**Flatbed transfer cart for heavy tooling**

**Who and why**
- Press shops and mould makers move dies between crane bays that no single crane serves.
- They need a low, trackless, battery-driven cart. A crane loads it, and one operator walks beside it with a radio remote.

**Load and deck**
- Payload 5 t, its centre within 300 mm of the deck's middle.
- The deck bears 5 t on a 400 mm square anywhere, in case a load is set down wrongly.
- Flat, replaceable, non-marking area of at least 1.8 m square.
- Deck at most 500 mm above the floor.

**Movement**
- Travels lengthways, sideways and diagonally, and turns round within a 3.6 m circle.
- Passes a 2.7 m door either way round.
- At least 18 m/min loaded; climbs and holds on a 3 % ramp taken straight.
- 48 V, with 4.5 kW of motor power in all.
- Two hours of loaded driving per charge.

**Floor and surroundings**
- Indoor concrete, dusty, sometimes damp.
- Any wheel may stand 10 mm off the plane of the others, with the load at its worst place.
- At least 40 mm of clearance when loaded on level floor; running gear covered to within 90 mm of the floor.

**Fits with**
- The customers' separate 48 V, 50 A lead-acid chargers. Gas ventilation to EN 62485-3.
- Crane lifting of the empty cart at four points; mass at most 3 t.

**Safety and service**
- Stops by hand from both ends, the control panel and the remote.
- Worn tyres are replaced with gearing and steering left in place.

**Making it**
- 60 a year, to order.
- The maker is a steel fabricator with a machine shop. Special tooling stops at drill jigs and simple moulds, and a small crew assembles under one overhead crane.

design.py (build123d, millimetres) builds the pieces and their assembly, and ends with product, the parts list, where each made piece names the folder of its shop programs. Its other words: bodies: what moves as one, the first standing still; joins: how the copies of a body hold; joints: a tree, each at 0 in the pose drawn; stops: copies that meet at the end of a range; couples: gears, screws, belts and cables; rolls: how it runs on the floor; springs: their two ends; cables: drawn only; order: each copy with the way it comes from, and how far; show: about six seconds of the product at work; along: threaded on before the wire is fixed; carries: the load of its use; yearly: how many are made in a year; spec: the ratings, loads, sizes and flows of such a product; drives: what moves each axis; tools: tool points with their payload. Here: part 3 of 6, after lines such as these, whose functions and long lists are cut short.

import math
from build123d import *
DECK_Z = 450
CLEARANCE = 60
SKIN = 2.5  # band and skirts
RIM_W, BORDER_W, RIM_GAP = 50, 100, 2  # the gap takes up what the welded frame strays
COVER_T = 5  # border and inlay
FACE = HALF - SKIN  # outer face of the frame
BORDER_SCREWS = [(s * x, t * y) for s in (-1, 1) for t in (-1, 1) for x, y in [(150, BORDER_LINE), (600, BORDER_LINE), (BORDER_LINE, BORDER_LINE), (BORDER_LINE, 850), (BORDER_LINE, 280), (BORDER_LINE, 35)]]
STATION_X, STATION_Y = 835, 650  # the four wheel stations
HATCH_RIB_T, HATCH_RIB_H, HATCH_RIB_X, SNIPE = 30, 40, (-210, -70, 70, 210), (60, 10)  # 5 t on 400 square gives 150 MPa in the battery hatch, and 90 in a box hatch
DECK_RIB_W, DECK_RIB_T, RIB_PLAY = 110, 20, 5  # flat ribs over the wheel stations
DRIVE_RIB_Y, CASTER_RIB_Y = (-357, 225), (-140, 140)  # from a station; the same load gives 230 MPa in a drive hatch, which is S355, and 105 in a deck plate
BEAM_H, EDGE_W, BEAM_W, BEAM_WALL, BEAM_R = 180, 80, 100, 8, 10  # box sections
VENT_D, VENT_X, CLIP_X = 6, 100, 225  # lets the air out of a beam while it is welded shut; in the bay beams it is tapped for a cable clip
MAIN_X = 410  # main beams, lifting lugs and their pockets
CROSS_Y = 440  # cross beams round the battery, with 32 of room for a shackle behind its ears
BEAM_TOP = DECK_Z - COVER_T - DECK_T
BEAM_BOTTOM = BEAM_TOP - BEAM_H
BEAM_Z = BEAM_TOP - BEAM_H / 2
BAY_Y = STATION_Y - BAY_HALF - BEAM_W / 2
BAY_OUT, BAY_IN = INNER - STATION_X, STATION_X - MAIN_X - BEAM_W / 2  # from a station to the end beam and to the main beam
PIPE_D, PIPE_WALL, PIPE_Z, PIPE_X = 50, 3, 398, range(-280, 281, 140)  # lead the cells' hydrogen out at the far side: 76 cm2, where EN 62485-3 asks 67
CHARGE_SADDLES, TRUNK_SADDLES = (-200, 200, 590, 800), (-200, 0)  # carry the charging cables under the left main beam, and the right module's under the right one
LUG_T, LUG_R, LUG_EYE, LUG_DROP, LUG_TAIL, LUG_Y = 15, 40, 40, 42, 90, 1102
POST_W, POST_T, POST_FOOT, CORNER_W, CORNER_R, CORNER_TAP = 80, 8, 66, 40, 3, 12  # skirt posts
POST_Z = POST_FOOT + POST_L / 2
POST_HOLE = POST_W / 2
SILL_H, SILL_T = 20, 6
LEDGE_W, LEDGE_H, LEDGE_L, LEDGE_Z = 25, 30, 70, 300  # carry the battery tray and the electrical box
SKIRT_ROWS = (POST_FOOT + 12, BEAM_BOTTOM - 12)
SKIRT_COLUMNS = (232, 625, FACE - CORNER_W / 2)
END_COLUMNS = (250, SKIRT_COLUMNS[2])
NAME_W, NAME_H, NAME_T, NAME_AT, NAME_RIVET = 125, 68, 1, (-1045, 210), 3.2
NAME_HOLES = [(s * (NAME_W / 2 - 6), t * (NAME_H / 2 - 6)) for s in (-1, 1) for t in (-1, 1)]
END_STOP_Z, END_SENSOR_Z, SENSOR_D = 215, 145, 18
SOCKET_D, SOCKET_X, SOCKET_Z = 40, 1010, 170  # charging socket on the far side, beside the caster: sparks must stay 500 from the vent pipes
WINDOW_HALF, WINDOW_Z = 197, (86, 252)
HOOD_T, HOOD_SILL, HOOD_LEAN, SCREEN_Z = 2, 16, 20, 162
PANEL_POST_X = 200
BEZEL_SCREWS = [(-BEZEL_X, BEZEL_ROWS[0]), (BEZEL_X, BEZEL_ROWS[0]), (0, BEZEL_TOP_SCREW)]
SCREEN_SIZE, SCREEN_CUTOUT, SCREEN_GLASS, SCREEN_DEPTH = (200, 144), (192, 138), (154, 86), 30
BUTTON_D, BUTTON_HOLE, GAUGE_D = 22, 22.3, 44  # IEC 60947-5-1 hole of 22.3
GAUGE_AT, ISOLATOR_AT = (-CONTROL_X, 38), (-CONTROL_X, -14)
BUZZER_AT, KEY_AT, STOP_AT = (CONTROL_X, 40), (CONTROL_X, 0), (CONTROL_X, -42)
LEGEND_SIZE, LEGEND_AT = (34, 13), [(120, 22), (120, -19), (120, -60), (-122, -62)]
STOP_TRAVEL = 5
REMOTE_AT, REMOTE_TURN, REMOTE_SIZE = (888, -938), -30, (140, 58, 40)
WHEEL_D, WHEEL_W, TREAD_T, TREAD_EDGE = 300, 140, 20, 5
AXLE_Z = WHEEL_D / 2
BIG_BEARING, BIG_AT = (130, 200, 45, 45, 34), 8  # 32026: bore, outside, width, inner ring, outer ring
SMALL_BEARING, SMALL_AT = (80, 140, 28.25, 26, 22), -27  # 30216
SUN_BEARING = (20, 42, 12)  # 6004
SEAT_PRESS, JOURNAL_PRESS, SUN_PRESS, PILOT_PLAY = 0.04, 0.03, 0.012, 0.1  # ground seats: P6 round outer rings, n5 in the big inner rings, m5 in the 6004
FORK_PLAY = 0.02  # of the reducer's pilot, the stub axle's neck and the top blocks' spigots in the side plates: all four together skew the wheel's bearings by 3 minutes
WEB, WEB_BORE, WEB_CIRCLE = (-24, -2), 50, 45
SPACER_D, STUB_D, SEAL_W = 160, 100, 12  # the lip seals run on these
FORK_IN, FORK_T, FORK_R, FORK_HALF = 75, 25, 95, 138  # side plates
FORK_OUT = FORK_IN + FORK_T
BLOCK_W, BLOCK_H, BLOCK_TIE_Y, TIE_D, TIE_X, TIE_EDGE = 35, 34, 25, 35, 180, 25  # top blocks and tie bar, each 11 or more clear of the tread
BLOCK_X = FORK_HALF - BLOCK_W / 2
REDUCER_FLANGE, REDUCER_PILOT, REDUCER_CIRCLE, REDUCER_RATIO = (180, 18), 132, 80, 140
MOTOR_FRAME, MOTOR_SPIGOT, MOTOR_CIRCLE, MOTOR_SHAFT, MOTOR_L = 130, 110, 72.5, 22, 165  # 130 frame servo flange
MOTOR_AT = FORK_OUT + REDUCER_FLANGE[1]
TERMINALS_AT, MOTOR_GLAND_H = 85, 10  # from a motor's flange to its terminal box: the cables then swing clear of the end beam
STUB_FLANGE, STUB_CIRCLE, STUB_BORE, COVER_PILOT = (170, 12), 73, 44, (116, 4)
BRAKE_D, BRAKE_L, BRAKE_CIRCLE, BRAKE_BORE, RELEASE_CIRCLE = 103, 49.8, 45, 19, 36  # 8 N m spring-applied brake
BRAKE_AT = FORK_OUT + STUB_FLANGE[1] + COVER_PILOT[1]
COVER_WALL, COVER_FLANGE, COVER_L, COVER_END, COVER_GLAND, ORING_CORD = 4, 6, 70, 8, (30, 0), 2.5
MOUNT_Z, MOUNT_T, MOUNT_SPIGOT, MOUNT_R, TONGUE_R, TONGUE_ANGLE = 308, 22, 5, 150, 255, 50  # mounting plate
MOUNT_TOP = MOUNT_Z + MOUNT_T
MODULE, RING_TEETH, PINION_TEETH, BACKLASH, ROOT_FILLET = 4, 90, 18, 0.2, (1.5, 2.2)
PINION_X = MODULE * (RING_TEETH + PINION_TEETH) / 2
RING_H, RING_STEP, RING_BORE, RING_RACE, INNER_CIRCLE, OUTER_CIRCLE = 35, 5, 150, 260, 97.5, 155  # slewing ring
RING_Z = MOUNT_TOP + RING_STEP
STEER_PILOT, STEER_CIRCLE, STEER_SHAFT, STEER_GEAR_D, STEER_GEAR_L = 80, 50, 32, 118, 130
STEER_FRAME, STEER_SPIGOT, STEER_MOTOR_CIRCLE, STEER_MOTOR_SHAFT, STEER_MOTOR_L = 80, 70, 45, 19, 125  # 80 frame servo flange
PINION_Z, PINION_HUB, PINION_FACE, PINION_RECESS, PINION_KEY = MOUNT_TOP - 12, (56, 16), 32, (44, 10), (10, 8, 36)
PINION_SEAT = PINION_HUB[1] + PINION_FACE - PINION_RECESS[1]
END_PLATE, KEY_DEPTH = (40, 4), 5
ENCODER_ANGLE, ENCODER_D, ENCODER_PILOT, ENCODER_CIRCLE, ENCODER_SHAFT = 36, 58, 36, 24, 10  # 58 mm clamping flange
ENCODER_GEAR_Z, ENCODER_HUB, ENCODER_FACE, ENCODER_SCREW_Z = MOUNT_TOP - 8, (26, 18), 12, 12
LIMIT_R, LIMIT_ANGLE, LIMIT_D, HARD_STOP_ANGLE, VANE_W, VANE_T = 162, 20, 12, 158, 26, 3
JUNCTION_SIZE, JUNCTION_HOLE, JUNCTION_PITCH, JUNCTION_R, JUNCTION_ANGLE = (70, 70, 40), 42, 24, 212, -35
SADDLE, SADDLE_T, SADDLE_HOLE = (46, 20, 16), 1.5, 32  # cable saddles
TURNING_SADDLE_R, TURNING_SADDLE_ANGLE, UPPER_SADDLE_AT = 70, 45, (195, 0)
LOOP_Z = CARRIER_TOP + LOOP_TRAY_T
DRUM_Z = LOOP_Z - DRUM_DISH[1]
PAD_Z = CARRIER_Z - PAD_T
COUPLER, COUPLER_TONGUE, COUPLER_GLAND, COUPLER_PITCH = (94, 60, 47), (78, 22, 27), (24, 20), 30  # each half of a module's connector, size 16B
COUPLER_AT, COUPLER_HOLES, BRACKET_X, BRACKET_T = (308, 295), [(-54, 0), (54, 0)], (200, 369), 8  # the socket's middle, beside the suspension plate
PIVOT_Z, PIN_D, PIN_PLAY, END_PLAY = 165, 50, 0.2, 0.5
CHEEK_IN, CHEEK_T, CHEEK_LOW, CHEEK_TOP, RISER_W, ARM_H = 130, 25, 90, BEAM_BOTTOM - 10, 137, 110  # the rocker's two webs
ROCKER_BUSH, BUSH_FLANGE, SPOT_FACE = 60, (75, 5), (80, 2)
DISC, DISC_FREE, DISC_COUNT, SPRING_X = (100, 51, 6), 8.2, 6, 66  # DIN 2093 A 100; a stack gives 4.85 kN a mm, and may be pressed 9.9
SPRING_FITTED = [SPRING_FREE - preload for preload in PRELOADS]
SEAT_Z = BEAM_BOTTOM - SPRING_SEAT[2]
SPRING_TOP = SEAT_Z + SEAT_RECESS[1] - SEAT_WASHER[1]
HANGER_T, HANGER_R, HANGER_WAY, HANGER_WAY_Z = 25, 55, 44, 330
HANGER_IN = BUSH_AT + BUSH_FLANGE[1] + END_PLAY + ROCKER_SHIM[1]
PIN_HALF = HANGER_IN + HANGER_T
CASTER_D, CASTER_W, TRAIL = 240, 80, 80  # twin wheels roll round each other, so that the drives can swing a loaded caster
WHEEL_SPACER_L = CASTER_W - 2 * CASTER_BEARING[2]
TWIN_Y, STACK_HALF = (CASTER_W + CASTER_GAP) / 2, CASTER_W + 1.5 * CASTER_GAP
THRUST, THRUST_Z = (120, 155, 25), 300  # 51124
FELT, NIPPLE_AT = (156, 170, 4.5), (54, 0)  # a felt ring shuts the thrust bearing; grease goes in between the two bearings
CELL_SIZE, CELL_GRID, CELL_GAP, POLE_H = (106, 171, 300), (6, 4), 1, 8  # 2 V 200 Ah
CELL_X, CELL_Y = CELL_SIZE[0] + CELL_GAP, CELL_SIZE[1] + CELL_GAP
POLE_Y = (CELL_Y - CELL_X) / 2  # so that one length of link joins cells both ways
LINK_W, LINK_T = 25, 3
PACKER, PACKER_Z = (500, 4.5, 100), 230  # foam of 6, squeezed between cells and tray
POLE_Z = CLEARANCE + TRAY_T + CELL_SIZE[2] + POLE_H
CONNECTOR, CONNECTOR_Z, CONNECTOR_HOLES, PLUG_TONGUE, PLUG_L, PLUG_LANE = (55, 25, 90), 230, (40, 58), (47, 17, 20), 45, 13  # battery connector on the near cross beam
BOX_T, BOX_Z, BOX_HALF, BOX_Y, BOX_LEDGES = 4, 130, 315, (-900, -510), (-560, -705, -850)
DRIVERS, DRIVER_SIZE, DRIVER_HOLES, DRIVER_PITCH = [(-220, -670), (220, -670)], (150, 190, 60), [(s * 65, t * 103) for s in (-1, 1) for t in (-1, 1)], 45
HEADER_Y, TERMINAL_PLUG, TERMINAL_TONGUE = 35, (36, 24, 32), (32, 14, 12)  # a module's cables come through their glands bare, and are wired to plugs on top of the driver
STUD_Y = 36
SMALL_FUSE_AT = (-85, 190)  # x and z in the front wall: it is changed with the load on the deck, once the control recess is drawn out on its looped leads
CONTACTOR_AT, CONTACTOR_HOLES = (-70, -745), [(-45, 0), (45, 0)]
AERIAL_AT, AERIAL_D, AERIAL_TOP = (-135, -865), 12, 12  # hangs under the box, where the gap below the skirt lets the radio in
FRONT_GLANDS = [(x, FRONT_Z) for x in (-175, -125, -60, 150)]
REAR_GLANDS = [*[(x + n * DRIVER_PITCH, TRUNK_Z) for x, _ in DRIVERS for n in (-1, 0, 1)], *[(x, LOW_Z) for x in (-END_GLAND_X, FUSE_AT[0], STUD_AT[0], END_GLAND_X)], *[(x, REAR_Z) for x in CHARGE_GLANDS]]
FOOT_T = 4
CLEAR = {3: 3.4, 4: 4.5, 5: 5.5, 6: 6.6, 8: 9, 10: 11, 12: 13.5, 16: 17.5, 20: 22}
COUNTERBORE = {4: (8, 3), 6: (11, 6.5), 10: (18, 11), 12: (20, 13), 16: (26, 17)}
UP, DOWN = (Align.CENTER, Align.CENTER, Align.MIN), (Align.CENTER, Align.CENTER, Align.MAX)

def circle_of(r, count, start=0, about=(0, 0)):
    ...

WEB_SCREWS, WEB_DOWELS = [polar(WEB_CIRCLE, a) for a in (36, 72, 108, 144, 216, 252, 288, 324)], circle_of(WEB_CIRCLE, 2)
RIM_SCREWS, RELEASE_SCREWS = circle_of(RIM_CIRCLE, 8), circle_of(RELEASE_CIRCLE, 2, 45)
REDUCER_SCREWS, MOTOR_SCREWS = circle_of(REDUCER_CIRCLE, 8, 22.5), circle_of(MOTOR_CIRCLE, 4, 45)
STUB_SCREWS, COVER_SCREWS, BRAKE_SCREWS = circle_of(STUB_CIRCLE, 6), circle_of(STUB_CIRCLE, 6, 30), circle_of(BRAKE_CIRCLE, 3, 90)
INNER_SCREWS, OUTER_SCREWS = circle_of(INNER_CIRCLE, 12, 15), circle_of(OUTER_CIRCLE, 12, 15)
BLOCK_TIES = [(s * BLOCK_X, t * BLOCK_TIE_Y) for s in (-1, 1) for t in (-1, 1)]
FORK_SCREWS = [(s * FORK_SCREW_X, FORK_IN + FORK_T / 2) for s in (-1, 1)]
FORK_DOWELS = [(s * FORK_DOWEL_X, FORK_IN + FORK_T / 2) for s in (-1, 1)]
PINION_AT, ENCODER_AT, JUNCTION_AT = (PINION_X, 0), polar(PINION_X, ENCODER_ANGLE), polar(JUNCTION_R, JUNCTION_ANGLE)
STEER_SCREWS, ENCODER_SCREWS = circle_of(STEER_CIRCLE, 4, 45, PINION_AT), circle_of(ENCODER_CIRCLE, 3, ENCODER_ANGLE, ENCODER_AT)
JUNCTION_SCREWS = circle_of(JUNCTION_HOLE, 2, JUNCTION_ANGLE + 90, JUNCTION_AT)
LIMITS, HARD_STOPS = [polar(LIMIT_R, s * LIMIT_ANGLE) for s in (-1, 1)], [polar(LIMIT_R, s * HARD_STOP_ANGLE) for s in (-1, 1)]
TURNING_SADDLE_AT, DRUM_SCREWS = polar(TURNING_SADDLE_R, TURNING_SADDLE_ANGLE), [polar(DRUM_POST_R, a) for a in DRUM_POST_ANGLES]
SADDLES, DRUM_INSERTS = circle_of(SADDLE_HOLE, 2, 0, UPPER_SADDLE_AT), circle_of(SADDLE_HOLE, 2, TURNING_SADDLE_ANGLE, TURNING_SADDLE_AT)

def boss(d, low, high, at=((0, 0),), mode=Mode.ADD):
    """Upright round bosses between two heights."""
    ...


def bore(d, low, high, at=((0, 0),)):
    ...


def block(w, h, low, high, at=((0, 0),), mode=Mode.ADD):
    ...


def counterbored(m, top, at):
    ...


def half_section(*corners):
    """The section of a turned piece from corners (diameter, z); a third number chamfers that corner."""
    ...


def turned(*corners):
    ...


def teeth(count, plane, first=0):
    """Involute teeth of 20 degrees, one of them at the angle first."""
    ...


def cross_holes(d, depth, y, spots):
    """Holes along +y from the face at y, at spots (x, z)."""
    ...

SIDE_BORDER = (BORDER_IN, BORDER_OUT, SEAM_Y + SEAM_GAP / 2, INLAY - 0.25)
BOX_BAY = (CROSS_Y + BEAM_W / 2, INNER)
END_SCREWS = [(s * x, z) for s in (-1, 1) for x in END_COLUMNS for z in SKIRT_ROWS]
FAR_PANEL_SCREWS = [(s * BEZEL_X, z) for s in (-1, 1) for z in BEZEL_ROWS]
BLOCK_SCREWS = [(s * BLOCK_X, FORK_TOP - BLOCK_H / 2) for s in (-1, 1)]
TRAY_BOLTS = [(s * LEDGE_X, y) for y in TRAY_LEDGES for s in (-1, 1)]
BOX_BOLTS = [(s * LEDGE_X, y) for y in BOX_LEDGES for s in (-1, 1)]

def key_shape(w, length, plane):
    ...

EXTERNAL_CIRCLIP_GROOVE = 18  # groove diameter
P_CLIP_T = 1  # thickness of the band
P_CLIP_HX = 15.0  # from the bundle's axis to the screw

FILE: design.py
def raceway(d, low, high, deep):
    """The line between two rings, with the row of rolling elements as a ridge on the inner one."""
    middle = (low + high) / 2
    return [(d, low), (d, middle - deep), (d + 2 * deep, middle), (d, middle + deep), (d, high)]


def sealed_inner(size):
    inside, outside, width = size
    with BuildPart() as ring:
        turned((inside, width, 0.5), (inside, 0, 0.5), *raceway(0.65 * inside + 0.35 * outside, 0, width, width / 4))
    return ring.part


def sealed_outer(size):
    inside, outside, width = size
    line = raceway(0.65 * inside + 0.35 * outside + 0.08, 0.5, width - 0.5, width / 4)
    land = 0.3 * inside + 0.7 * outside
    with BuildPart() as ring:
        turned((outside, width, 0.5), (outside, 0, 0.5), (land, 0), (land, 0.5), *line, (land, width - 0.5), (land, width))
    return ring.part


THRUST_BALL, THRUST_WASHER = 13.5, 7.5


def make_thrust_housing_washer():
    inside, outside, high = THRUST
    with BuildPart() as washer:
        turned((inside + 2, 0), (outside, 0, 1), (outside, THRUST_WASHER), (inside + 2, THRUST_WASHER))
        with Locations(*[(x, y, high / 2) for x, y in circle_of((inside + outside) / 4, 24, 7.5)]):
            Sphere(THRUST_BALL / 2)
    return washer.part


def make_thrust_shaft_washer():
    inside, outside, high = THRUST
    with BuildPart() as washer:
        turned((inside, high - THRUST_WASHER), (outside, high - THRUST_WASHER), (outside, high, 1), (inside, high, 1))
        with Locations((0, 0, high / 2)):
            Torus((inside + outside) / 4, THRUST_BALL / 2 + 0.03, mode=Mode.SUBTRACT)
    return washer.part


def lip_seal(shaft, outside, width):
    """Its closed face is on top."""
    with BuildPart() as seal:
        turned((outside, 0), (outside, width, 0.5), (shaft + 4, width), (shaft, 2), (shaft + 2, 1), (shaft + 5, 1), (shaft + 8, width - 2.5), (outside - 5, width - 2.5), (outside - 5, 0))
    return seal.part


def make_rocker_bush():
    inside = PIN_D + 0.1
    with BuildPart() as bush:
        turned((inside, -CHEEK_T, 0.5), (ROCKER_BUSH, -CHEEK_T, 0.5), (ROCKER_BUSH, 0), (BUSH_FLANGE[0], 0), (*BUSH_FLANGE, 0.5), (inside, BUSH_FLANGE[1], 1))
    return bush.part


def make_swivel_seal():
    with BuildPart() as felt:
        boss(FELT[1], -FELT[2], 0)
        bore(FELT[0], -FELT[2], 0)
    return felt.part


def make_ring_inner():
    with BuildPart() as ring:
        turned((RING_BORE, RING_H, 1), (RING_BORE, 0, 1), *raceway(RING_RACE, 0, RING_H + RING_STEP, 8)[:-1], (RING_RACE, RING_H))
        counterbored(12, RING_H, INNER_SCREWS)
    return ring.part


def make_ring_outer():
    with BuildPart() as ring:
        extrude(teeth(RING_TEETH, Plane.XY, 180 / RING_TEETH), RING_H, dir=(0, 0, 1))
        revolve(half_section((0, RING_H), (0, -RING_STEP), *raceway(RING_RACE + 0.1, -RING_STEP, RING_H, 8)), Axis.Z, mode=Mode.SUBTRACT)
        bore(12, RING_H - 24, RING_H, OUTER_SCREWS)
        bore(10, 0, 20, HARD_STOPS)
    return ring.part


# ================================================================ bought: drives
CARRIER_D, CARRIER_END, CARRIER_FLOAT, COUPLING_D = 112, 32, 2, 40  # only the wheel locates the carrier
BRAKE_KEY, BRAKE_HUB = (6, 6, 20), (7, 27)


def make_reducer_case():
    """Holds the fixed ring gears; the big wheel bearing sits on it."""
    nose, pilot = BIG_BEARING[0] + JOURNAL_PRESS, REDUCER_PILOT - FORK_PLAY
    with BuildPart() as case:
        turned((CARRIER_D + 0.2, 6), (nose, 6, 1), (nose, FORK_IN + 0.5), (pilot, FORK_IN + 0.5, 0.5), (pilot, FORK_OUT), (REDUCER_FLANGE[0], FORK_OUT), (REDUCER_FLANGE[0], MOTOR_AT, 1), (MOTOR_SPIGOT, MOTOR_AT, 0.5), (MOTOR_SPIGOT, MOTOR_AT - 6),
               (COUPLING_D - 4, MOTOR_AT - 6), (COUPLING_D - 4, 105.1), (COUPLING_D + 0.2, 105.1), (COUPLING_D + 0.2, 54.9), (SUN_BEARING[0] + 0.2, 54.9), (SUN_BEARING[0] + 0.2, CARRIER_END + CARRIER_FLOAT),
               (CARRIER_D + 8.2, CARRIER_END + CARRIER_FLOAT), (CARRIER_D + 8.2, 20 - CARRIER_FLOAT), (CARRIER_D + 0.2, 20 - CARRIER_FLOAT))
        bore(CLEAR[10], FORK_OUT, MOTOR_AT, REDUCER_SCREWS)
        bore(17, MOTOR_AT - 11, MOTOR_AT, REDUCER_SCREWS)
        bore(8, FORK_OUT, MOTOR_AT, MOTOR_SCREWS)
    return case.part


def make_reducer_carrier():
    with BuildPart() as carrier:
        turned((SUN_BEARING[0] + 0.2, WEB[1] - 8), (WEB_BORE - 0.03, WEB[1] - 8, 1), (WEB_BORE - 0.03, WEB[1]), (CARRIER_D, WEB[1], 0.5), (CARRIER_D, 20), (CARRIER_D + 8, 20), (CARRIER_D + 8, CARRIER_END), (SUN_BEARING[0] + 0.2, CARRIER_END))
        bore(10, WEB[1], WEB[1] + 24, WEB_SCREWS)
        bore(10, WEB[1], WEB[1] + 13, WEB_DOWELS)
    return carrier.part


def make_sun_shaft():
    """Runs from the motor's coupling right through the carrier to the brake."""
    hub, clip, collar, journal = -BRAKE_AT - BRAKE_HUB[0], -BRAKE_AT - BRAKE_HUB[1], SUN_BEARING[2] - BRAKE_AT, SUN_BEARING[0] + SUN_PRESS
    with BuildPart() as shaft:
        turned((0, clip - 4), (BRAKE_BORE, clip - 4, 0.8), (BRAKE_BORE, clip - 1.3), (EXTERNAL_CIRCLIP_GROOVE, clip - 1.3), (EXTERNAL_CIRCLIP_GROOVE, clip), (BRAKE_BORE, clip), (BRAKE_BORE, hub),
               (journal, hub), (journal, collar), (SUN_BEARING[0] + 4, collar), (SUN_BEARING[0] + 4, collar + 6), (SUN_BEARING[0], collar + 6), (SUN_BEARING[0], 55),
               (COUPLING_D, 55), (COUPLING_D, 105), (MOTOR_SHAFT, 105, 0.5), (MOTOR_SHAFT, 62), (0, 62))
        block(MOTOR_SHAFT / 2 + 2.8, 6, 62, 105, [(MOTOR_SHAFT / 4 + 1.4, 0)], Mode.SUBTRACT)
        extrude(key_shape(BRAKE_KEY[0], BRAKE_KEY[2], Plane((BRAKE_BORE / 2 - 3.5, 0, (hub + clip) / 2), (0, 1, 0), (1, 0, 0))), 6, mode=Mode.SUBTRACT)
    return shaft.part


def servo_case(frame, spigot, circle, m, shaft, length, flange, glands):
    """A square servo motor standing on its flange at z = 0, with the encoder under the cap on its tail, and its terminal box at -y."""
    cap = length - 0.14 * length
    with BuildPart() as case:
        with BuildSketch() as outline:
            Rectangle(frame, frame)
            chamfer(outline.vertices(), 0.07 * frame)
        extrude(amount=cap)
        turned((0, -3), (spigot - 0.03, -3, 0.5), (spigot - 0.03, 0), (0.74 * frame, 0), (0.74 * frame, length, 3), (0, length))
        with PolarLocations(circle + frame / 4 - m, 4, 45):
            block(frame / 2, frame / 2, flange, cap, mode=Mode.SUBTRACT)
        bore(CLEAR[m], 0, flange, circle_of(circle, 4, 45))
        block(0.6 * frame, 28, TERMINALS_AT - 0.4 * frame, TERMINALS_AT + 16, [(0, -frame / 2 - 12)])
        for x, d in glands:
            with Locations(Pos(x, -frame / 2 - 26, TERMINALS_AT) * Rot(90, 0, 0)):
                Cylinder(d / 2, MOTOR_GLAND_H, align=UP)
        bore(shaft + 0.2, -3, length - 12)
        bore(0.5 * frame + 0.6, 19.9, cap - 19.9)
    return case.part


def servo_rotor(frame, shaft, length, out):
    cap = length - 0.14 * length
    with BuildPart() as rotor:
        turned((0, -out), (shaft, -out, 0.8), (shaft, 20), (0.5 * frame, 20), (0.5 * frame, cap - 20), (shaft, cap - 20), (shaft, length - 13), (0, length - 13))
        block(6, 6, 2 - out, -16, [(shaft / 2 - 0.5, 0)])  # its key
    return rotor.part


def make_brake_body():
    with BuildPart() as body:
        turned((31, 0), (BRAKE_D, 0), (BRAKE_D, 7), (31, 7))  # friction flange
        turned((31, 14.1), (BRAKE_D - 1, 14.1), (BRAKE_D - 1, 20), (BRAKE_D, 20), (BRAKE_D, BRAKE_L, 1), (31, BRAKE_L))  # armature plate and coil
        boss(9, 0, 21, BRAKE_SCREWS)
        bore(5.3, 0, BRAKE_L, BRAKE_SCREWS)
        boss(8.5, BRAKE_L, BRAKE_L + 5, RELEASE_SCREWS)  # run in, these two draw the armature back, and a dead cart can be towed
        with BuildSketch(Plane.XY.offset(BRAKE_L + 5)):
            with Locations(*RELEASE_SCREWS):
                RegularPolygon(2, 6, major_radius=False)
        extrude(amount=-3, mode=Mode.SUBTRACT)
    return body.part


def make_brake_disc():
    with BuildPart() as disc:
        turned((BRAKE_BORE, 7.05), (79, 7.05), (79, 14.05), (30, 14.05), (30, BRAKE_HUB[1]), (BRAKE_BORE, BRAKE_HUB[1]))
        block(BRAKE_BORE / 2 + 2.8, BRAKE_KEY[0], *BRAKE_HUB, [(BRAKE_BORE / 4 + 1.4, 0)], Mode.SUBTRACT)
    return disc.part


STEER_MOTOR_SCREWS = circle_of(STEER_MOTOR_CIRCLE, 4, 45)
STEER_SHOULDER = PINION_Z - MOUNT_Z
STEER_TIP = STEER_SHOULDER + PINION_SEAT - 1
STEER_KEY_Z = (STEER_SHOULDER + STEER_TIP) / 2


def make_steering_gear_case():
    end = -STEER_GEAR_L
    with BuildPart() as case:
        block(STEER_FRAME + 10, STEER_FRAME + 10, end, end + 22)
        turned((0, end + 22), (STEER_GEAR_D, end + 22, 3), (STEER_GEAR_D, 0, 1), (STEER_PILOT - 0.03, 0), (STEER_PILOT - 0.03, 5, 0.5), (0, 5))
        revolve(half_section((0, end), (STEER_SPIGOT, end), (STEER_SPIGOT, end + 4), (30, end + 4), (30, end + 7.9), (36.2, end + 7.9), (36.2, -60.1), (70.2, -60.1), (70.2, -24.9), (40.2, -24.9), (40.2, 5), (0, 5)), Axis.Z, mode=Mode.SUBTRACT)
        bore(10, -18, 0, circle_of(STEER_CIRCLE, 4, 45))
        bore(6, end, end + 16, STEER_MOTOR_SCREWS)
    return case.part


def make_steering_gear_output():
    with BuildPart() as shaft:
        turned((0, -60), (70, -60), (70, -25), (40, -25), (40, STEER_SHOULDER), (STEER_SHAFT, STEER_SHOULDER), (STEER_SHAFT, STEER_TIP, 0.8), (10, STEER_TIP), (10, STEER_TIP - 22), (0, STEER_TIP - 22))
        block(2 * KEY_DEPTH, PINION_KEY[0], STEER_KEY_Z - PINION_KEY[2] / 2, STEER_TIP, [(STEER_SHAFT / 2, 0)], Mode.SUBTRACT)
    return shaft.part


def make_steering_gear_input():
    end = -STEER_GEAR_L
    with BuildPart() as shaft:
        turned((STEER_MOTOR_SHAFT, end + 8, 0.5), (36, end + 8), (36, -60.2), (0, -60.2), (0, end + 42), (STEER_MOTOR_SHAFT, end + 42))
        block(STEER_MOTOR_SHAFT / 2 + 2.8, 6, end + 8, end + 42, [(STEER_MOTOR_SHAFT / 4 + 1.4, 0)], Mode.SUBTRACT)
    return shaft.part


ENCODER_L = 62


def make_encoder_case():
    with BuildPart() as case:
        turned((0, -ENCODER_L), (ENCODER_D, -ENCODER_L, 2), (ENCODER_D, 0), (ENCODER_PILOT - 0.03, 0), (ENCODER_PILOT - 0.03, 10, 0.5), (ENCODER_SHAFT + 0.2, 10), (ENCODER_SHAFT + 0.2, -19.9), (30.2, -19.9), (30.2, -24.1), (0, -24.1))
        boss(14, -ENCODER_L - 12, -ENCODER_L)  # M12 socket
        bore(4, -9, 0, circle_of(ENCODER_CIRCLE, 3))
    return case.part


def make_encoder_shaft():
    with BuildPart() as shaft:
        turned((0, -24), (30, -24), (30, -20), (ENCODER_SHAFT, -20), (ENCODER_SHAFT, 35, 0.5), (0, 35))
        block(10, 2, 16, 35, [(0, ENCODER_SHAFT / 2)], Mode.SUBTRACT)  # flat for the set screw
    return shaft.part


def barrel_sensor(d, behind, ahead):
    with BuildPart() as sensor:
        turned((0, -behind - 8), (0.7 * d, -behind - 8), (0.7 * d, -behind), (d, -behind), (d, ahead, 0.5), (0, ahead))
    return sensor.part


def footed(w, h, high, holes, m=4):
    """A case on a foot plate that reaches out under its screws."""
    block(max(w, *(2 * abs(x) + 14 for x, _ in holes)), max(h, *(2 * abs(y) + 14 for _, y in holes)), 0, FOOT_T)
    block(w, h, FOOT_T, high)
    bore(CLEAR[m], 0, FOOT_T, holes)

JUNCTION_SOCKETS = [(i * JUNCTION_PITCH, j * JUNCTION_PITCH) for i, j in ((-1, -1), (0, -1), (1, -1), (-1, 1), (0, 1), (1, 1), (1, 0))]


def make_junction_box():
    with BuildPart() as box:
        footed(*JUNCTION_SIZE, circle_of(JUNCTION_HOLE, 2, 90), 5)
        boss(12, JUNCTION_SIZE[2], JUNCTION_SIZE[2] + 8, JUNCTION_SOCKETS)
    return box.part


COUPLER_Z = (FOOT_T + COUPLER[2]) / 2


def coupler_glands(side):
    with Locations(*[Pos(n * COUPLER_PITCH, side * COUPLER[1] / 2, COUPLER_Z) * Rot(-90 * side, 0, 0) for n in (-1, 0, 1)]):
        Cylinder(COUPLER_GLAND[0] / 2, COUPLER_GLAND[1], align=UP)


def make_module_socket():
    """Its mouth looks to -y."""
    wide, deep, high = COUPLER_TONGUE
    with BuildPart() as body:
        footed(*COUPLER, COUPLER_HOLES, 5)
        block(wide, deep, COUPLER_Z - high / 2, COUPLER_Z + high / 2, [(0, (deep - COUPLER[1]) / 2)], Mode.SUBTRACT)
        block(wide, 36, COUPLER[2], COUPLER[2] + 4, [(0, -COUPLER[1] / 2)])  # the locking lever, shut
        coupler_glands(1)
    return body.part


def make_module_plug():
    wide, deep, high = COUPLER_TONGUE
    with BuildPart() as body:
        block(*COUPLER[:2], FOOT_T, COUPLER[2])
        fillet(body.edges().filter_by(Axis.Y), 5)
        block(wide + 0.04, deep, COUPLER_Z - high / 2 - 0.02, COUPLER_Z + high / 2 + 0.02, [(0, (deep + COUPLER[1]) / 2)])  # the grip of its sprung contacts
        coupler_glands(-1)
    return body.part


# ================================================================ bought: battery and electrics
def make_cell():
    w, h, high = CELL_SIZE
    with BuildPart() as cell:
        with BuildSketch():
            RectangleRounded(w, h, 5)
        extrude(amount=high)
        boss(20, high, high + POLE_H, [(0, -POLE_Y), (0, POLE_Y)])
        bore(8, high + POLE_H - 16, high + POLE_H, [(0, -POLE_Y), (0, POLE_Y)])
        boss(26, high, high + 6)  # vent cap
    return cell.part


def make_cell_packer():
    with BuildPart() as foam:
        Box(*PACKER, align=(Align.CENTER, Align.MIN, Align.CENTER))
    return foam.part


def make_cable_lug():
    with BuildPart() as lug:
        with BuildSketch():
            SlotCenterPoint((0, -10), (0, 0), 18)
        extrude(amount=LINK_T)
        with Locations(Pos(0, -20, 7) * Rot(90, 0, 0)):
            Cylinder(7, 20, align=UP)
        bore(8.4, 0, LINK_T)
    return lug.part


def make_pole_boot():
    """Covers pole, bolt and lug, and snaps round the lug's barrel."""
    with BuildPart() as boot:
        boss(30, -6, 16)
        block(24, 44, -1, 16, [(0, -22)])
        fillet(boot.edges().group_by(Axis.Z)[-1], 1.5)
        bore(24, -6, 13)
        block(18.4, 30, -6, 7, [(0, -15)], Mode.SUBTRACT)
        block(13, 44, -6, 7, [(0, -22)], Mode.SUBTRACT)
        cross_holes(14, 44, -44, [(0, 7)])
    return boot.part


def make_battery_socket():
    """Its back lies on y = 0."""
    wide, thick, long = CONNECTOR
    with BuildPart() as body:
        block(wide, thick, 0, long, [(0, thick / 2)])
        fillet(body.edges().filter_by(Axis.Z), 3)
        block(*PLUG_TONGUE[:2], long - PLUG_TONGUE[2], long, [(0, thick / 2)], Mode.SUBTRACT)
        cross_holes(CLEAR[6], thick, 0, [(0, z) for z in CONNECTOR_HOLES])
        cross_holes(*COUNTERBORE[6], thick - COUNTERBORE[6][1], [(0, z) for z in CONNECTOR_HOLES])
    return body.part


def make_battery_plug():
    with BuildPart() as body:
        block(*CONNECTOR[:2], 0, PLUG_L)
        fillet(body.edges().filter_by(Axis.Z), 3)
        block(PLUG_TONGUE[0] + 0.04, PLUG_TONGUE[1] + 0.04, -PLUG_TONGUE[2], 0)  # the grip of its sprung contacts
        block(CONNECTOR[0] + 24, 12, PLUG_L - 12, PLUG_L)  # two fingers draw it by these
    return body.part


DRIVER_POWER, DRIVER_SIGNALS, DRIVER_HEADERS = [(0, -20), (0, -50)], [(-40, -78), (40, -78)], [(n * DRIVER_PITCH, HEADER_Y) for n in (1, 0, -1)]


def make_driver():
    w, h, high = DRIVER_SIZE
    with BuildPart() as driver:
        footed(w, h, high, DRIVER_HOLES)
        with Locations(*[(s * w / 2, 0, z) for s in (-1, 1) for z in (12, 22, 32, 42)]):
            Box(16, h, 5, mode=Mode.SUBTRACT)  # cooling fins
        block(*TERMINAL_TONGUE[:2], high - TERMINAL_TONGUE[2], high, DRIVER_HEADERS, Mode.SUBTRACT)  # keyed headers for signals, steering motor and drive motor
        boss(16, high, high + 10, DRIVER_POWER)
        block(26, 12, high, high + 10, DRIVER_SIGNALS)
    return driver.part


def make_terminal_plug():
    """The cores enter from +y, and it is drawn upward."""
    with BuildPart() as body:
        Box(*TERMINAL_PLUG, align=UP)
        chamfer(body.edges().group_by(Axis.Z)[-1], 1.5)
        block(TERMINAL_TONGUE[0] + 0.04, TERMINAL_TONGUE[1] + 0.04, -TERMINAL_TONGUE[2], 0)  # the grip of its sprung contacts
    return body.part


FUSE_STUDS, MINUS_STUDS = [(0, k * STUD_Y) for k in (1, 0, -1)], [(0, k * STUD_Y / 2) for k in (2, 1, 0, -1, -2)]
CONTACTOR_STUDS, STUD_H, CONTACTOR_H = [(s * 24, t * 10) for s in (-1, 1) for t in (-1, 1)], 42, 78


def stud_block(holes, studs):
    with BuildPart() as body:
        footed(36, 100, STUD_H - 12, holes)
        boss(16, STUD_H - 12, STUD_H, studs)
    return body.part


FUSE_DEPTH = 50


def make_control_fuse():
    with BuildPart() as holder:
        turned((0, -FUSE_DEPTH), (BUTTON_D - 2, -FUSE_DEPTH), (BUTTON_D - 2, -14), (BUTTON_D, -14), (BUTTON_D, 0), (30, 0), (30, 4), (24, 4), (24, 22, 2), (0, 22))
    return holder.part


def make_contactor():
    with BuildPart() as body:
        footed(70, 56, 45, CONTACTOR_HOLES)
        block(76, 40, 45, CONTACTOR_H - 12)
        boss(16, CONTACTOR_H - 12, CONTACTOR_H, CONTACTOR_STUDS)
        block(10, 16, CONTACTOR_H - 12, CONTACTOR_H)  # plug of the coil and the mirror contact
    return body.part


CONVERTER_SIZE, PLC_SIZE, RECEIVER_SIZE, SAFETY_SIZE, TERMINAL_H, TERMINAL_IN = (64, 124, 40), (116, 90, 60), (104, 80, 45), (45, 100, 85), 8, 10


def cased_unit(w, h, high, holes):
    """A cased module with a row of terminals along the front and the rear edge of its top."""
    with BuildPart() as body:
        footed(w, h, high, holes)
        block(w - 16, 12, high, high + TERMINAL_H, [(0, s * (h / 2 - TERMINAL_IN)) for s in (-1, 1)])
    return body.part


def make_aerial():
    with BuildPart() as aerial:
        turned((0, -60), (9, -60, 2), (11, -8), (22, -6), (22, 0), (AERIAL_D, 0), (AERIAL_D, AERIAL_TOP, 0.5), (0, AERIAL_TOP))
    return aerial.part


# ================================================================ bought: controls; the panel's face is z = 0
def button_body(high):
    with BuildPart() as body:
        turned((0, -13), (BUTTON_D, -13), (BUTTON_D, 0), (29.5, 0), (29.5, high, 1), (18.3, high), (18.3, high - STOP_TRAVEL - 1), (0, high - STOP_TRAVEL - 1))
    return body.part


def mushroom(d, collar, rise, thick):
    with BuildPart() as head:
        turned((0, collar - 1), (18, collar - 1), (18, rise - thick), (d, rise - thick, 1.5), (d, rise), (0, rise))
        fillet(head.edges().group_by(Axis.Z)[-1], 0.5 * thick)
    return head.part


def ring_nut(d, outside, high):
    with BuildPart() as nut:
        boss(outside, 0, high)
        bore(d, 0, high)
        bore(0.08 * outside, 0, high, circle_of(outside / 2, 12, 15))
    return nut.part


def make_contact_blocks():
    with BuildPart() as contacts:
        block(29.5, 29.5, -19, -13)
        block(38, 9.7, -47, -19, [(0, -5), (0, 5)])
    return contacts.part


def make_key_knob():
    with BuildPart() as knob:
        turned((0, 5), (18, 5), (18, 11.2), (26, 11.2), (26, 17, 1), (0, 17))
        block(6, 26, 17, 30)
    return knob.part


def make_buzzer():
    with BuildPart() as body:
        turned((0, -45), (BUTTON_D - 2, -45), (BUTTON_D - 2, -27), (BUTTON_D, -27), (BUTTON_D, 0), (29, 0), (29, 4), (26, 4), (26, 13, 3), (0, 13))
    return body.part


def make_isolator_body():
    with BuildPart() as body:
        block(60, 42, -62, -HOOD_T)
        turned((0, -HOOD_T), (BUTTON_D, -HOOD_T), (BUTTON_D, 12), (18.3, 12), (18.3, 6), (0, 6))
        boss(14, -74, -62, [(-17, 0), (17, 0)])
    return body.part


def make_gauge_case():
    with BuildPart() as case:
        turned((0, -36), (GAUGE_D, -36, 1), (GAUGE_D, 0), (52, 0), (52, 6, 2), (36, 6), (36, 3), (0, 3))
    return case.part


def make_gauge_glass():
    with BuildPart() as glass:
        boss(36, 3, 5)
    return glass.part


CLAMP_X = SCREEN_CUTOUT[0] / 2 - 10


def make_screen_case():
    with BuildPart() as case:
        with BuildSketch():
            RectangleRounded(*SCREEN_SIZE, 5)
        extrude(amount=6)
        chamfer(case.edges().group_by(Axis.Z)[-1], 2)
        block(SCREEN_CUTOUT[0] - 1, SCREEN_CUTOUT[1] - 1, -SCREEN_DEPTH, 0)
        block(*SCREEN_GLASS, 3, 6, mode=Mode.SUBTRACT)
        bore(4, -SCREEN_DEPTH, 10 - SCREEN_DEPTH, circle_of(CLAMP_X, 2))
    return case.part


def make_screen_glass():
    with BuildPart() as glass:
        block(*SCREEN_GLASS, 3, 5)
    return glass.part


def make_screen_clamp():
    with BuildPart() as clamp:
        block(24, 40, -SCREEN_DEPTH - 3, -SCREEN_DEPTH, [(4, 0)])
        block(3, 40, -SCREEN_DEPTH, -HOOD_T, [(14.5, 0)])
        bore(CLEAR[4], -SCREEN_DEPTH - 3, -SCREEN_DEPTH)
    return clamp.part


def make_legend_plate():
    with BuildPart() as plate:
        block(*LEGEND_SIZE, 0, 0.8)
    return plate.part


def make_charging_socket():
    with BuildPart() as body:
        turned((0, -40), (SOCKET_D - 6, -40), (SOCKET_D - 6, -20), (SOCKET_D, -20), (SOCKET_D, 0), (56, 0), (56, 4), (46, 4), (46, 14, 1), (34, 14), (34, -12), (30, -12), (30, 8, 1), (0, 8))
        bore(6, -12, 8, circle_of(8, 2))  # the battery's contacts lie deep in these
    return body.part


def make_socket_cap():
    with BuildPart() as cap:
        turned((45, 5, 0.8), (51, 5), (51, 17, 1.5), (0, 17), (0, 14), (45, 14))  # stretches over the socket's collar of 46
    return cap.part


REMOTE_STEP = 38


def make_remote_case():
    long, wide, high = REMOTE_SIZE
    with BuildPart() as case:
        Box(long, wide, high, align=UP)
        block(REMOTE_STEP, wide, high - 16, high, [((REMOTE_STEP - long) / 2, 0)], Mode.SUBTRACT)
        fillet(case.edges().filter_by(Axis.Z).filter_by(lambda e: abs(e.center().X) > long / 2 - 1), 8)
        with Locations(Pos(-long / 2, 0, 16) * Rot(0, -90, 0)):
            Cylinder(5, 46, align=UP)  # aerial
        block(8, 14, high - 12, high - 2, [(long / 2 + 4, 0)])  # eye for the strap
        block(70, 44, high - 1, high, [(4, 0)], Mode.SUBTRACT)
        boss(14, high, high + 7, [(54, -12), (54, 12)])  # speed and steering knobs
    return case.part


def make_remote_keys():
    with BuildPart() as keys:
        block(70, 44, REMOTE_SIZE[2] - 1, REMOTE_SIZE[2] + 0.5, [(4, 0)])
        boss(13, REMOTE_SIZE[2], REMOTE_SIZE[2] + 2.5, [(x, y) for x in (-18, 4, 26) for y in (-11, 11)])
    return keys.part


def make_remote_stop():
    with BuildPart() as head:
        turned((0, 0), (24, 0), (24, 9), (34, 9, 1), (34, 26, 4), (0, 26))
    return head.part


# ================================================================ places
# A drive module is drawn about its steering axis: +x points to the steering motor and the cart's middle, +y to the drive motor.
HERE, FLIP = Location(), Rot(180, 0, 0)
BOTH, ROUND = [HERE, Rot(0, 0, 180)], [Rot(0, 0, 90 * k) for k in range(4)]
MODULES = [turn * Pos(-STATION_X, -STATION_Y) for turn in BOTH]
CASTER_PADS = [turn * Pos(-STATION_X, STATION_Y) for turn in BOTH]
CASTERS = [Pos(pad.position) for pad in CASTER_PADS]
SIDES = [turn * Pos(0, -FACE, 0) * Rot(90, 0, 0) for turn in ROUND]  # near, right, far, left
NEAR, FAR, LONG_SIDES, ENDS = SIDES[0], SIDES[2], SIDES[::2], [SIDES[3], SIDES[1]]
PANEL = Pos(0, -FACE + HOOD_SILL + (SCREEN_Z - WINDOW_Z[0]) * math.tan(math.radians(HOOD_LEAN)), SCREEN_Z) * Rot(90 - HOOD_LEAN, 0, 0)
REMOTE = Pos(*REMOTE_AT, DECK_Z) * Rot(0, 0, REMOTE_TURN)
JUNCTION = Pos(*JUNCTION_AT, MOUNT_Z) * Rot(0, 0, JUNCTION_ANGLE) * FLIP
ENCODER = Pos(*ENCODER_AT, 0) * Rot(0, 0, ENCODER_ANGLE)
STEER_MOTOR = Pos(*PINION_AT, MOUNT_Z - STEER_GEAR_L) * Rot(0, 180, 0)
STOPS = [PANEL * Pos(*STOP_AT), *[end * Pos(0, END_STOP_Z, SKIN) for end in ENDS]]
SENSORS = [end * Pos(0, END_SENSOR_Z, SKIN) for end in ENDS]
SOCKET = FAR * Pos(SOCKET_X, SOCKET_Z, SKIN)


def spots(points, z=0, turn=HERE):
    return [Pos(x, y, z) * turn for x, y in points]


def at_each(frames, *places):
    return [frame * place for frame in frames for place in places]


def on_modules(*places):
    return at_each(MODULES, *places)


def on_casters(*places):
    return at_each(CASTERS, *places)


def motor_side(y, points=((0, 0),)):
    return at_each([Pos(0, y, AXLE_Z) * Rot(-90, 0, 0)], *spots(points))


def brake_side(y, points=((0, 0),)):
    return at_each([Pos(0, -y, AXLE_Z) * Rot(90, 0, 0)], *spots(points))


def caster_axle(*ys):
    return on_casters(*[Pos(-TRAIL, y, CASTER_D / 2) * Rot(-90, 0, 0) for y in ys])


def upright(origin, x_dir):
    """A plate that stands on edge, with its own y up."""
    return Plane(origin, x_dir, Vector(x_dir).cross(Vector(0, 0, 1))).location


COLUMNS = [(i - (CELL_GRID[0] - 1) / 2) * CELL_X for i in range(CELL_GRID[0])]
ROWS = [(j - (CELL_GRID[1] - 1) / 2) * CELL_Y for j in range(CELL_GRID[1])]
END_POLE = ROWS[-1] + POLE_Y
LUGS = [Pos(s * COLUMNS[-1], -END_POLE, POLE_Z) * Rot(0, 0, -s * 45) for s in (-1, 1)]  # plus, minus
BATTERY_SOCKET = Pos(0, BEAM_W / 2 - CROSS_Y, CONNECTOR_Z)
BATTERY_PLUG = BATTERY_SOCKET * Pos(0, CONNECTOR[1] / 2, CONNECTOR[2])
BOX_FRONT, BOX_REAR = [upright((0, y, 0), (1, 0, 0)) for y in (BOX_Y[0] + 2 + BOX_T, BOX_Y[1] - 2)]
GLANDS = [*at_each([BOX_FRONT], *spots(FRONT_GLANDS, BOX_T)), *at_each([BOX_REAR], *spots(REAR_GLANDS, 0, FLIP))]
CONTROL_FUSE = BOX_FRONT * Pos(*SMALL_FUSE_AT, BOX_T)
SIDE_SCREWS = [(s * x, z) for s in (-1, 1) for x in SKIRT_COLUMNS for z in SKIRT_ROWS]
NAMEPLATES = at_each(LONG_SIDES, Pos(*NAME_AT, SKIN))
RIVETS = at_each(NAMEPLATES, *spots(NAME_HOLES, NAME_T))
ROCKERS = [turn * Pos(-STATION_X, 0) for turn in BOTH]  # each has its drive module at -y
PIVOTS = at_each(ROCKERS, upright((0, 0, PIVOT_Z), (0, -1, 0)))  # their z points to the cart's ends
SPRING_SEATS = at_each(ROCKERS, *spots([(0, -BAY_Y), (0, BAY_Y)]))
SPRINGS = at_each(ROCKERS, *[Pos(x, s * BAY_Y, SPRING_TOP - fitted) for s, fitted in zip((-1, 1), SPRING_FITTED) for x in (-SPRING_X, SPRING_X)])
MODULE_SOCKET = Pos(*COUPLER_AT, PAD_Z)
HANGERS = at_each(PIVOTS, Pos(0, 0, HANGER_IN), Pos(0, 0, -PIN_HALF))
BAY_X = STATION_X - (BAY_IN - BAY_OUT) / 2  # the middle of a bay beam
CLIPS = spots([(s * (BAY_X - CLIP_X), P_CLIP_HX - BAY_Y) for s in (-1, 1)], BEAM_BOTTOM, ROUND[3] * FLIP)
LEFT_SADDLES, RIGHT_SADDLES = [spots([(s * MAIN_X, y) for y in ys], BEAM_BOTTOM, ROUND[3] * FLIP) for s, ys in ((-1, CHARGE_SADDLES), (1, TRUNK_SADDLES))]
LOWER_SADDLES = LEFT_SADDLES + RIGHT_SADDLES
TURNING_SADDLES, UPPER_SADDLES = on_modules(Pos(*TURNING_SADDLE_AT, DRUM_Z) * Rot(0, 0, TURNING_SADDLE_ANGLE - 90)), on_modules(Pos(*UPPER_SADDLE_AT, LOOP_Z) * ROUND[3])
GRIP = upright((-SADDLE[1] / 2, 0, 0), (0, 1, 0))
CASTER_BEARINGS = [s * TWIN_Y + y for s in (-1, 1) for y in (-CASTER_W / 2, WHEEL_SPACER_L / 2)]
POLES = [(x, y + s * POLE_Y) for x in COLUMNS for y in ROWS for s in (-1, 1)]

PLACES = {
    "Main beam": at_each(BOTH, Pos(-MAIN_X, 0, BEAM_Z) * Rot(0, 0, 90)),
    "Cross beam": [Pos(0, -CROSS_Y, BEAM_Z)],
    "Vent cross beam": [Pos(0, CROSS_Y, BEAM_Z)],
    "Bay beam": at_each(BOTH, *spots([(-BAY_X, s * BAY_Y) for s in (-1, 1)], BEAM_Z)),
    "Panel beam": [Pos(0, EDGE_W / 2 - FACE, BEAM_Z)],
    "Edge beam": at_each(ROUND[1::2], Pos(0, EDGE_W / 2 - FACE, BEAM_Z)),
    "Vent beam": [ROUND[2] * Pos(0, EDGE_W / 2 - FACE, BEAM_Z)],
    "Vent pipe": spots([(x, 0) for x in PIPE_X], PIPE_Z, Rot(-90, 0, 0)),
    "Rocker hanger": HANGERS,
    "Spring seat": at_each(SPRING_SEATS, Pos(0, 0, SEAT_Z)),
    "Sleeve bush": at_each(HANGERS, Pos(0, HANGER_WAY_Z - PIVOT_Z, HANGER_T), Pos(0, HANGER_WAY_Z - PIVOT_Z, 0) * FLIP),
    "Cable clip": CLIPS,
    "Cable clip liner": CLIPS,
    "Cable clip screw": at_each(CLIPS, Pos(P_CLIP_HX, 0, 2 * P_CLIP_T + 0.2)),
    "Lower saddle": LOWER_SADDLES,
    "Lower grip": at_each(RIGHT_SADDLES, GRIP),
    "Charge grip": at_each(LEFT_SADDLES, GRIP),
    "Lower saddle screw": at_each(LOWER_SADDLES, *spots(circle_of(SADDLE_HOLE, 2, 90), SADDLE_T)),
    "Ledge": spots(BOX_BOLTS + TRAY_BOLTS, LEDGE_Z),
    "Lifting lug": at_each(BOTH, *[upright((s * MAIN_X - LUG_T / 2, -LUG_Y, BEAM_BOTTOM), (0, 1, 0)) for s in (-1, 1)]),
    "Pocket liner": at_each(LONG_SIDES, *spots([(-MAIN_X, 0), (MAIN_X, 0)])),
    "Corner post": at_each(ROUND, Pos(-SKIRT_COLUMNS[2], -SKIRT_COLUMNS[2], POST_Z)),
    "Skirt post": [turn * Pos(s * x - POST_HOLE, -FACE, POST_Z) for turn, x in zip(ROUND, 2 * (SKIRT_COLUMNS[1], END_COLUMNS[0])) for s in (-1, 1)],
    "Panel post": at_each(BOTH, *[Pos(s * (PANEL_POST_X + POST_W), -FACE, POST_Z) * Rot(0, 90 + 90 * s, 0) for s in (-1, 1)]),
    "Panel sill": [Pos(0, SILL_T / 2 - FACE, CLEARANCE + 2 + SILL_H / 2)],
    "Lead tray": [NEAR],
    "Deck plate": at_each(BOTH, Pos(0, 0, BEAM_TOP)),
    "Deck rib": at_each(BOTH, *spots([(-BAY_X, STATION_Y + y) for y in CASTER_RIB_Y], BEAM_TOP - DECK_RIB_T / 2)),
    "Rim bar": at_each(ROUND, Pos(0, RIM_W / 2 - FACE, (BEAM_TOP + DECK_Z) / 2)),
    "Band": [NEAR, SIDES[1], SIDES[3]],
    "Vent band": [FAR],
    "Band end": SIDES,
    "Drive hatch": at_each(BOTH, Pos(0, 0, BEAM_TOP)),
    "Box hatch": at_each(BOTH, Pos(0, 0, BEAM_TOP)),
    "Battery hatch": [Pos(0, 0, BEAM_TOP)],
    "Hatch rib": [upright((x - HATCH_RIB_T / 2, 0, BEAM_TOP), (0, 1, 0)) for x in HATCH_RIB_X],
    "Box hatch rib": at_each(BOTH, *[upright((x - HATCH_RIB_T / 2, -sum(BOX_BAY) / 2, BEAM_TOP), (0, 1, 0)) for x in HATCH_RIB_X]),
    "Drive hatch rib": at_each(BOTH, *spots([(-BAY_X, y - STATION_Y) for y in DRIVE_RIB_Y], BEAM_TOP - DECK_RIB_T / 2)),
    "Long border": at_each(BOTH, Pos(0, 0, DECK_Z - COVER_T)),
    "Side border": at_each(BOTH, *spots([(0, 0), (-SIDE_BORDER[0] - SIDE_BORDER[1], 0)], DECK_Z - COVER_T)),
    "Short border": at_each(BOTH, Pos(0, 0, DECK_Z - COVER_T)),
    "Border screw": spots(BORDER_SCREWS, DECK_Z),
    "Near inlay": [Pos(0, 0, DECK_Z - COVER_T)],
    "Middle inlay": [Pos(0, 0, DECK_Z - COVER_T)],
    "Far inlay": [Pos(0, 0, DECK_Z - COVER_T)],
    "Left skirt": LONG_SIDES,
    "Right skirt": [NEAR],
    "Socket skirt": [FAR],
    "End skirt": ENDS,
    "Far panel": [FAR],
    "Side skirt screw": at_each(LONG_SIDES, *spots(SIDE_SCREWS, SKIN)),
    "End skirt screw": at_each(ENDS, *spots(END_SCREWS, SKIN)),
    "Far panel screw": at_each([FAR], *spots(FAR_PANEL_SCREWS, SKIN)),
    "Nameplate": NAMEPLATES,
    "Rivet": RIVETS,
    "Rivet mandrel": RIVETS,
    # control recess and fittings
    "Panel bezel": [NEAR],
    "Panel hood": [PANEL],
    "Panel cheek": [upright((x, -FACE, 0), (0, 1, 0)) for x in (-WINDOW_HALF - HOOD_T, WINDOW_HALF)],
    "Bezel screw": at_each([NEAR], *spots(BEZEL_SCREWS, SKIN)),
    "Screen case": [PANEL],
    "Screen glass": [PANEL],
    "Screen clamp": at_each([PANEL], *at_each(BOTH, Pos(CLAMP_X, 0, 0))),
    "Screen clamp screw": at_each([PANEL], *spots(circle_of(CLAMP_X, 2), -SCREEN_DEPTH - 3, FLIP)),
    "Gauge case": [PANEL * Pos(*GAUGE_AT)],
    "Gauge glass": [PANEL * Pos(*GAUGE_AT)],
    "Gauge nut": [PANEL * Pos(*GAUGE_AT, -HOOD_T) * FLIP],
    "Isolator body": [PANEL * Pos(*ISOLATOR_AT)],
    "Isolator nut": [PANEL * Pos(*ISOLATOR_AT)],
    "Isolator knob": [PANEL * Pos(*ISOLATOR_AT)],
    "Buzzer": [PANEL * Pos(*BUZZER_AT)],
    "Key switch body": [PANEL * Pos(*KEY_AT)],
    "Key switch knob": [PANEL * Pos(*KEY_AT)],
    "Key switch contacts": [PANEL * Pos(*KEY_AT)],
    "Panel stop body": STOPS[:1],
    "Panel stop head": STOPS[:1],
    "Panel stop contacts": STOPS[:1],
    "End stop body": STOPS[1:],
    "End stop head": STOPS[1:],
    "End stop contacts": STOPS[1:],
    "Button nut": [*at_each([PANEL], *spots([BUZZER_AT, KEY_AT, STOP_AT], -HOOD_T, FLIP)), *at_each(STOPS[1:], Pos(0, 0, -SKIN) * FLIP)],
    "Legend plate": at_each([PANEL], *spots(LEGEND_AT)),
    "Obstacle sensor": SENSORS,
    "Sensor nut": at_each(SENSORS, HERE, Pos(0, 0, -SKIN) * FLIP),
    "Charging socket": [SOCKET],
    "Socket nut": [SOCKET * Pos(0, 0, -SKIN) * FLIP],
    "Socket cap": [SOCKET],
    "Remote case": [REMOTE],
    "Remote keys": [REMOTE],
    "Remote stop": [REMOTE * Pos((REMOTE_STEP - REMOTE_SIZE[0]) / 2, 0, REMOTE_SIZE[2] - 16)],
    # drive wheels
    "Wheel core": on_modules(*motor_side(0)),
    "Wheel rim": on_modules(*motor_side(0)),
    "Rim screw": on_modules(*brake_side(WHEEL_W / 2 - COUNTERBORE[10][1], RIM_SCREWS)),
    "Drive tread": on_modules(*motor_side(0)),
    "Wheel dowel": on_modules(*motor_side(WEB[1] - 12, WEB_DOWELS)),
    "Wheel screw": on_modules(*brake_side(-WEB[0] - COUNTERBORE[10][1], WEB_SCREWS)),
    "Big bearing outer": on_modules(*motor_side(BIG_AT)),
    "Big bearing inner": on_modules(*motor_side(BIG_AT)),
    "Big seal": on_modules(*motor_side(WHEEL_W / 2 - SEAL_W)),
    "Bearing spacer": on_modules(*motor_side(BIG_AT + BIG_BEARING[2])),
    "Small bearing outer": on_modules(*brake_side(-SMALL_AT)),
    "Small bearing inner": on_modules(*brake_side(-SMALL_AT)),
    "Small seal": on_modules(*brake_side(WHEEL_W / 2 - SEAL_W)),
    "Shim": on_modules(*brake_side(SMALL_BEARING[2] - SMALL_AT)),
    "Motor plate": on_modules(BOTH[1] * brake_side(FORK_IN)[0]),
    "Brake plate": on_modules(*brake_side(FORK_IN)),
    "Top block": on_modules(*at_each(BOTH, Pos(BLOCK_X, 0, MOUNT_Z - BLOCK_H / 2))),
    "Tie bar": on_modules(*motor_side(0, [(-TIE_X, 0)])),
    "Block screw": on_modules(*[turn * at for turn, s in zip(BOTH, (-1, 1)) for at in brake_side(FORK_OUT, [*BLOCK_SCREWS, (s * TIE_X, 0)])]),
    "Drive reducer case": on_modules(*motor_side(0)),
    "Drive reducer carrier": on_modules(*motor_side(0)),
    "Drive reducer sun shaft": on_modules(*motor_side(0)),
    "Reducer screw": on_modules(*motor_side(MOTOR_AT - 11, REDUCER_SCREWS)),
    "Drive motor": on_modules(*motor_side(MOTOR_AT)),
    "Drive rotor": on_modules(*motor_side(MOTOR_AT)),
    "Drive motor screw": on_modules(*motor_side(MOTOR_AT + 12, MOTOR_SCREWS)),
    "Stub axle": on_modules(*brake_side(0)),
    "Stub screw": on_modules(*brake_side(FORK_OUT + STUB_FLANGE[1], STUB_SCREWS)),
    "Sun bearing outer": on_modules(*brake_side(BRAKE_AT - SUN_BEARING[2])),
    "Sun bearing inner": on_modules(*brake_side(BRAKE_AT - SUN_BEARING[2])),
    "Brake key": on_modules(*brake_side(BRAKE_AT + sum(BRAKE_HUB) / 2, [(BRAKE_BORE / 2 - 3.5, 0)])),
    "Brake body": on_modules(*brake_side(BRAKE_AT)),
    "Brake disc": on_modules(*brake_side(BRAKE_AT)),
    "Brake circlip": on_modules(*brake_side(BRAKE_AT + BRAKE_HUB[1] + 0.05)),
    "Brake screw": on_modules(*brake_side(BRAKE_AT + BRAKE_L, BRAKE_SCREWS)),
    "Cover ring": on_modules(*brake_side(FORK_OUT + STUB_FLANGE[1] + 0.4 * ORING_CORD)),
    "Brake cover": on_modules(*brake_side(FORK_OUT + STUB_FLANGE[1])),
    "Cover screw": on_modules(*brake_side(FORK_OUT + STUB_FLANGE[1] + COVER_FLANGE, COVER_SCREWS)),
    "Brake gland": on_modules(*brake_side(FORK_OUT + STUB_FLANGE[1] + COVER_L, [COVER_GLAND])),
    "Brake plug": on_modules(*brake_side(FORK_OUT + STUB_FLANGE[1] + COVER_L, RELEASE_SCREWS)),
    # steering
    "Mounting plate": on_modules(Pos(0, 0, MOUNT_Z)),
    "Fork dowel": on_modules(*spots(FORK_DOWELS, MOUNT_Z - 12)),
    "Fork screw": on_modules(*spots(FORK_SCREWS, MOUNT_TOP - COUNTERBORE[12][1])),
    "Steering reducer case": on_modules(Pos(*PINION_AT, MOUNT_Z)),
    "Steering reducer output": on_modules(Pos(*PINION_AT, MOUNT_Z)),
    "Steering reducer input": on_modules(Pos(*PINION_AT, MOUNT_Z)),
    "Steering reducer screw": on_modules(*spots(STEER_SCREWS, MOUNT_TOP - COUNTERBORE[10][1])),
    "Steering motor": on_modules(STEER_MOTOR),
    "Steering rotor": on_modules(STEER_MOTOR * BOTH[1]),
    "Steering motor screw": on_modules(*at_each([STEER_MOTOR], *spots(STEER_MOTOR_SCREWS, 10))),
    "Pinion key": on_modules(Pos(PINION_X + STEER_SHAFT / 2 - KEY_DEPTH, 0, MOUNT_Z + STEER_KEY_Z)),
    "Pinion": on_modules(Pos(*PINION_AT, PINION_Z)),
    "End plate": on_modules(Pos(*PINION_AT, PINION_Z + PINION_SEAT)),
    "End plate screw": on_modules(Pos(*PINION_AT, PINION_Z + PINION_SEAT + END_PLATE[1])),
    "Encoder case": on_modules(ENCODER * Pos(0, 0, MOUNT_Z)),
    "Encoder shaft": on_modules(ENCODER * Pos(0, 0, MOUNT_Z)),
    "Encoder screw": on_modules(*spots(ENCODER_SCREWS, MOUNT_TOP - COUNTERBORE[4][1])),
    "Encoder gear": on_modules(ENCODER * Pos(0, 0, ENCODER_GEAR_Z)),
    "Encoder set screw": on_modules(ENCODER * Pos(0, ENCODER_SHAFT / 2 - 1 + 8, ENCODER_GEAR_Z + ENCODER_SCREW_Z) * Rot(-90, 0, 0)),
    "Limit switch": on_modules(*spots(LIMITS, MOUNT_Z)),
    "Limit switch nut": on_modules(*spots(LIMITS, MOUNT_Z, FLIP)),
    "Junction box": on_modules(JUNCTION),
    "Junction box screw": on_modules(*spots(JUNCTION_SCREWS, MOUNT_Z - FOOT_T, FLIP)),
    "Slewing ring inner": on_modules(Pos(0, 0, MOUNT_TOP)),
    "Slewing ring outer": on_modules(Pos(0, 0, RING_Z)),
    "Inner ring screw": on_modules(*spots(INNER_SCREWS, MOUNT_TOP + RING_H - COUNTERBORE[12][1])),
    "Block tie screw": on_modules(*spots(BLOCK_TIES, MOUNT_TOP - COUNTERBORE[12][1])),

    "Limit vane": on_modules(Pos(0, 0, RING_Z - VANE_T)),
    "Hard stop screw": on_modules(*spots(HARD_STOPS, RING_Z - VANE_T, FLIP)),
    "Cable drum": MODULES,
    "Drum insert": on_modules(*spots(DRUM_INSERTS, DRUM_Z)),
    "Turning saddle": TURNING_SADDLES,
    "Turning grip": at_each(TURNING_SADDLES, GRIP),
    "Turning saddle screw": on_modules(*spots(DRUM_INSERTS, DRUM_Z + SADDLE_T)),
    "Drum screw": on_modules(*spots(DRUM_SCREWS, DRUM_Z)),
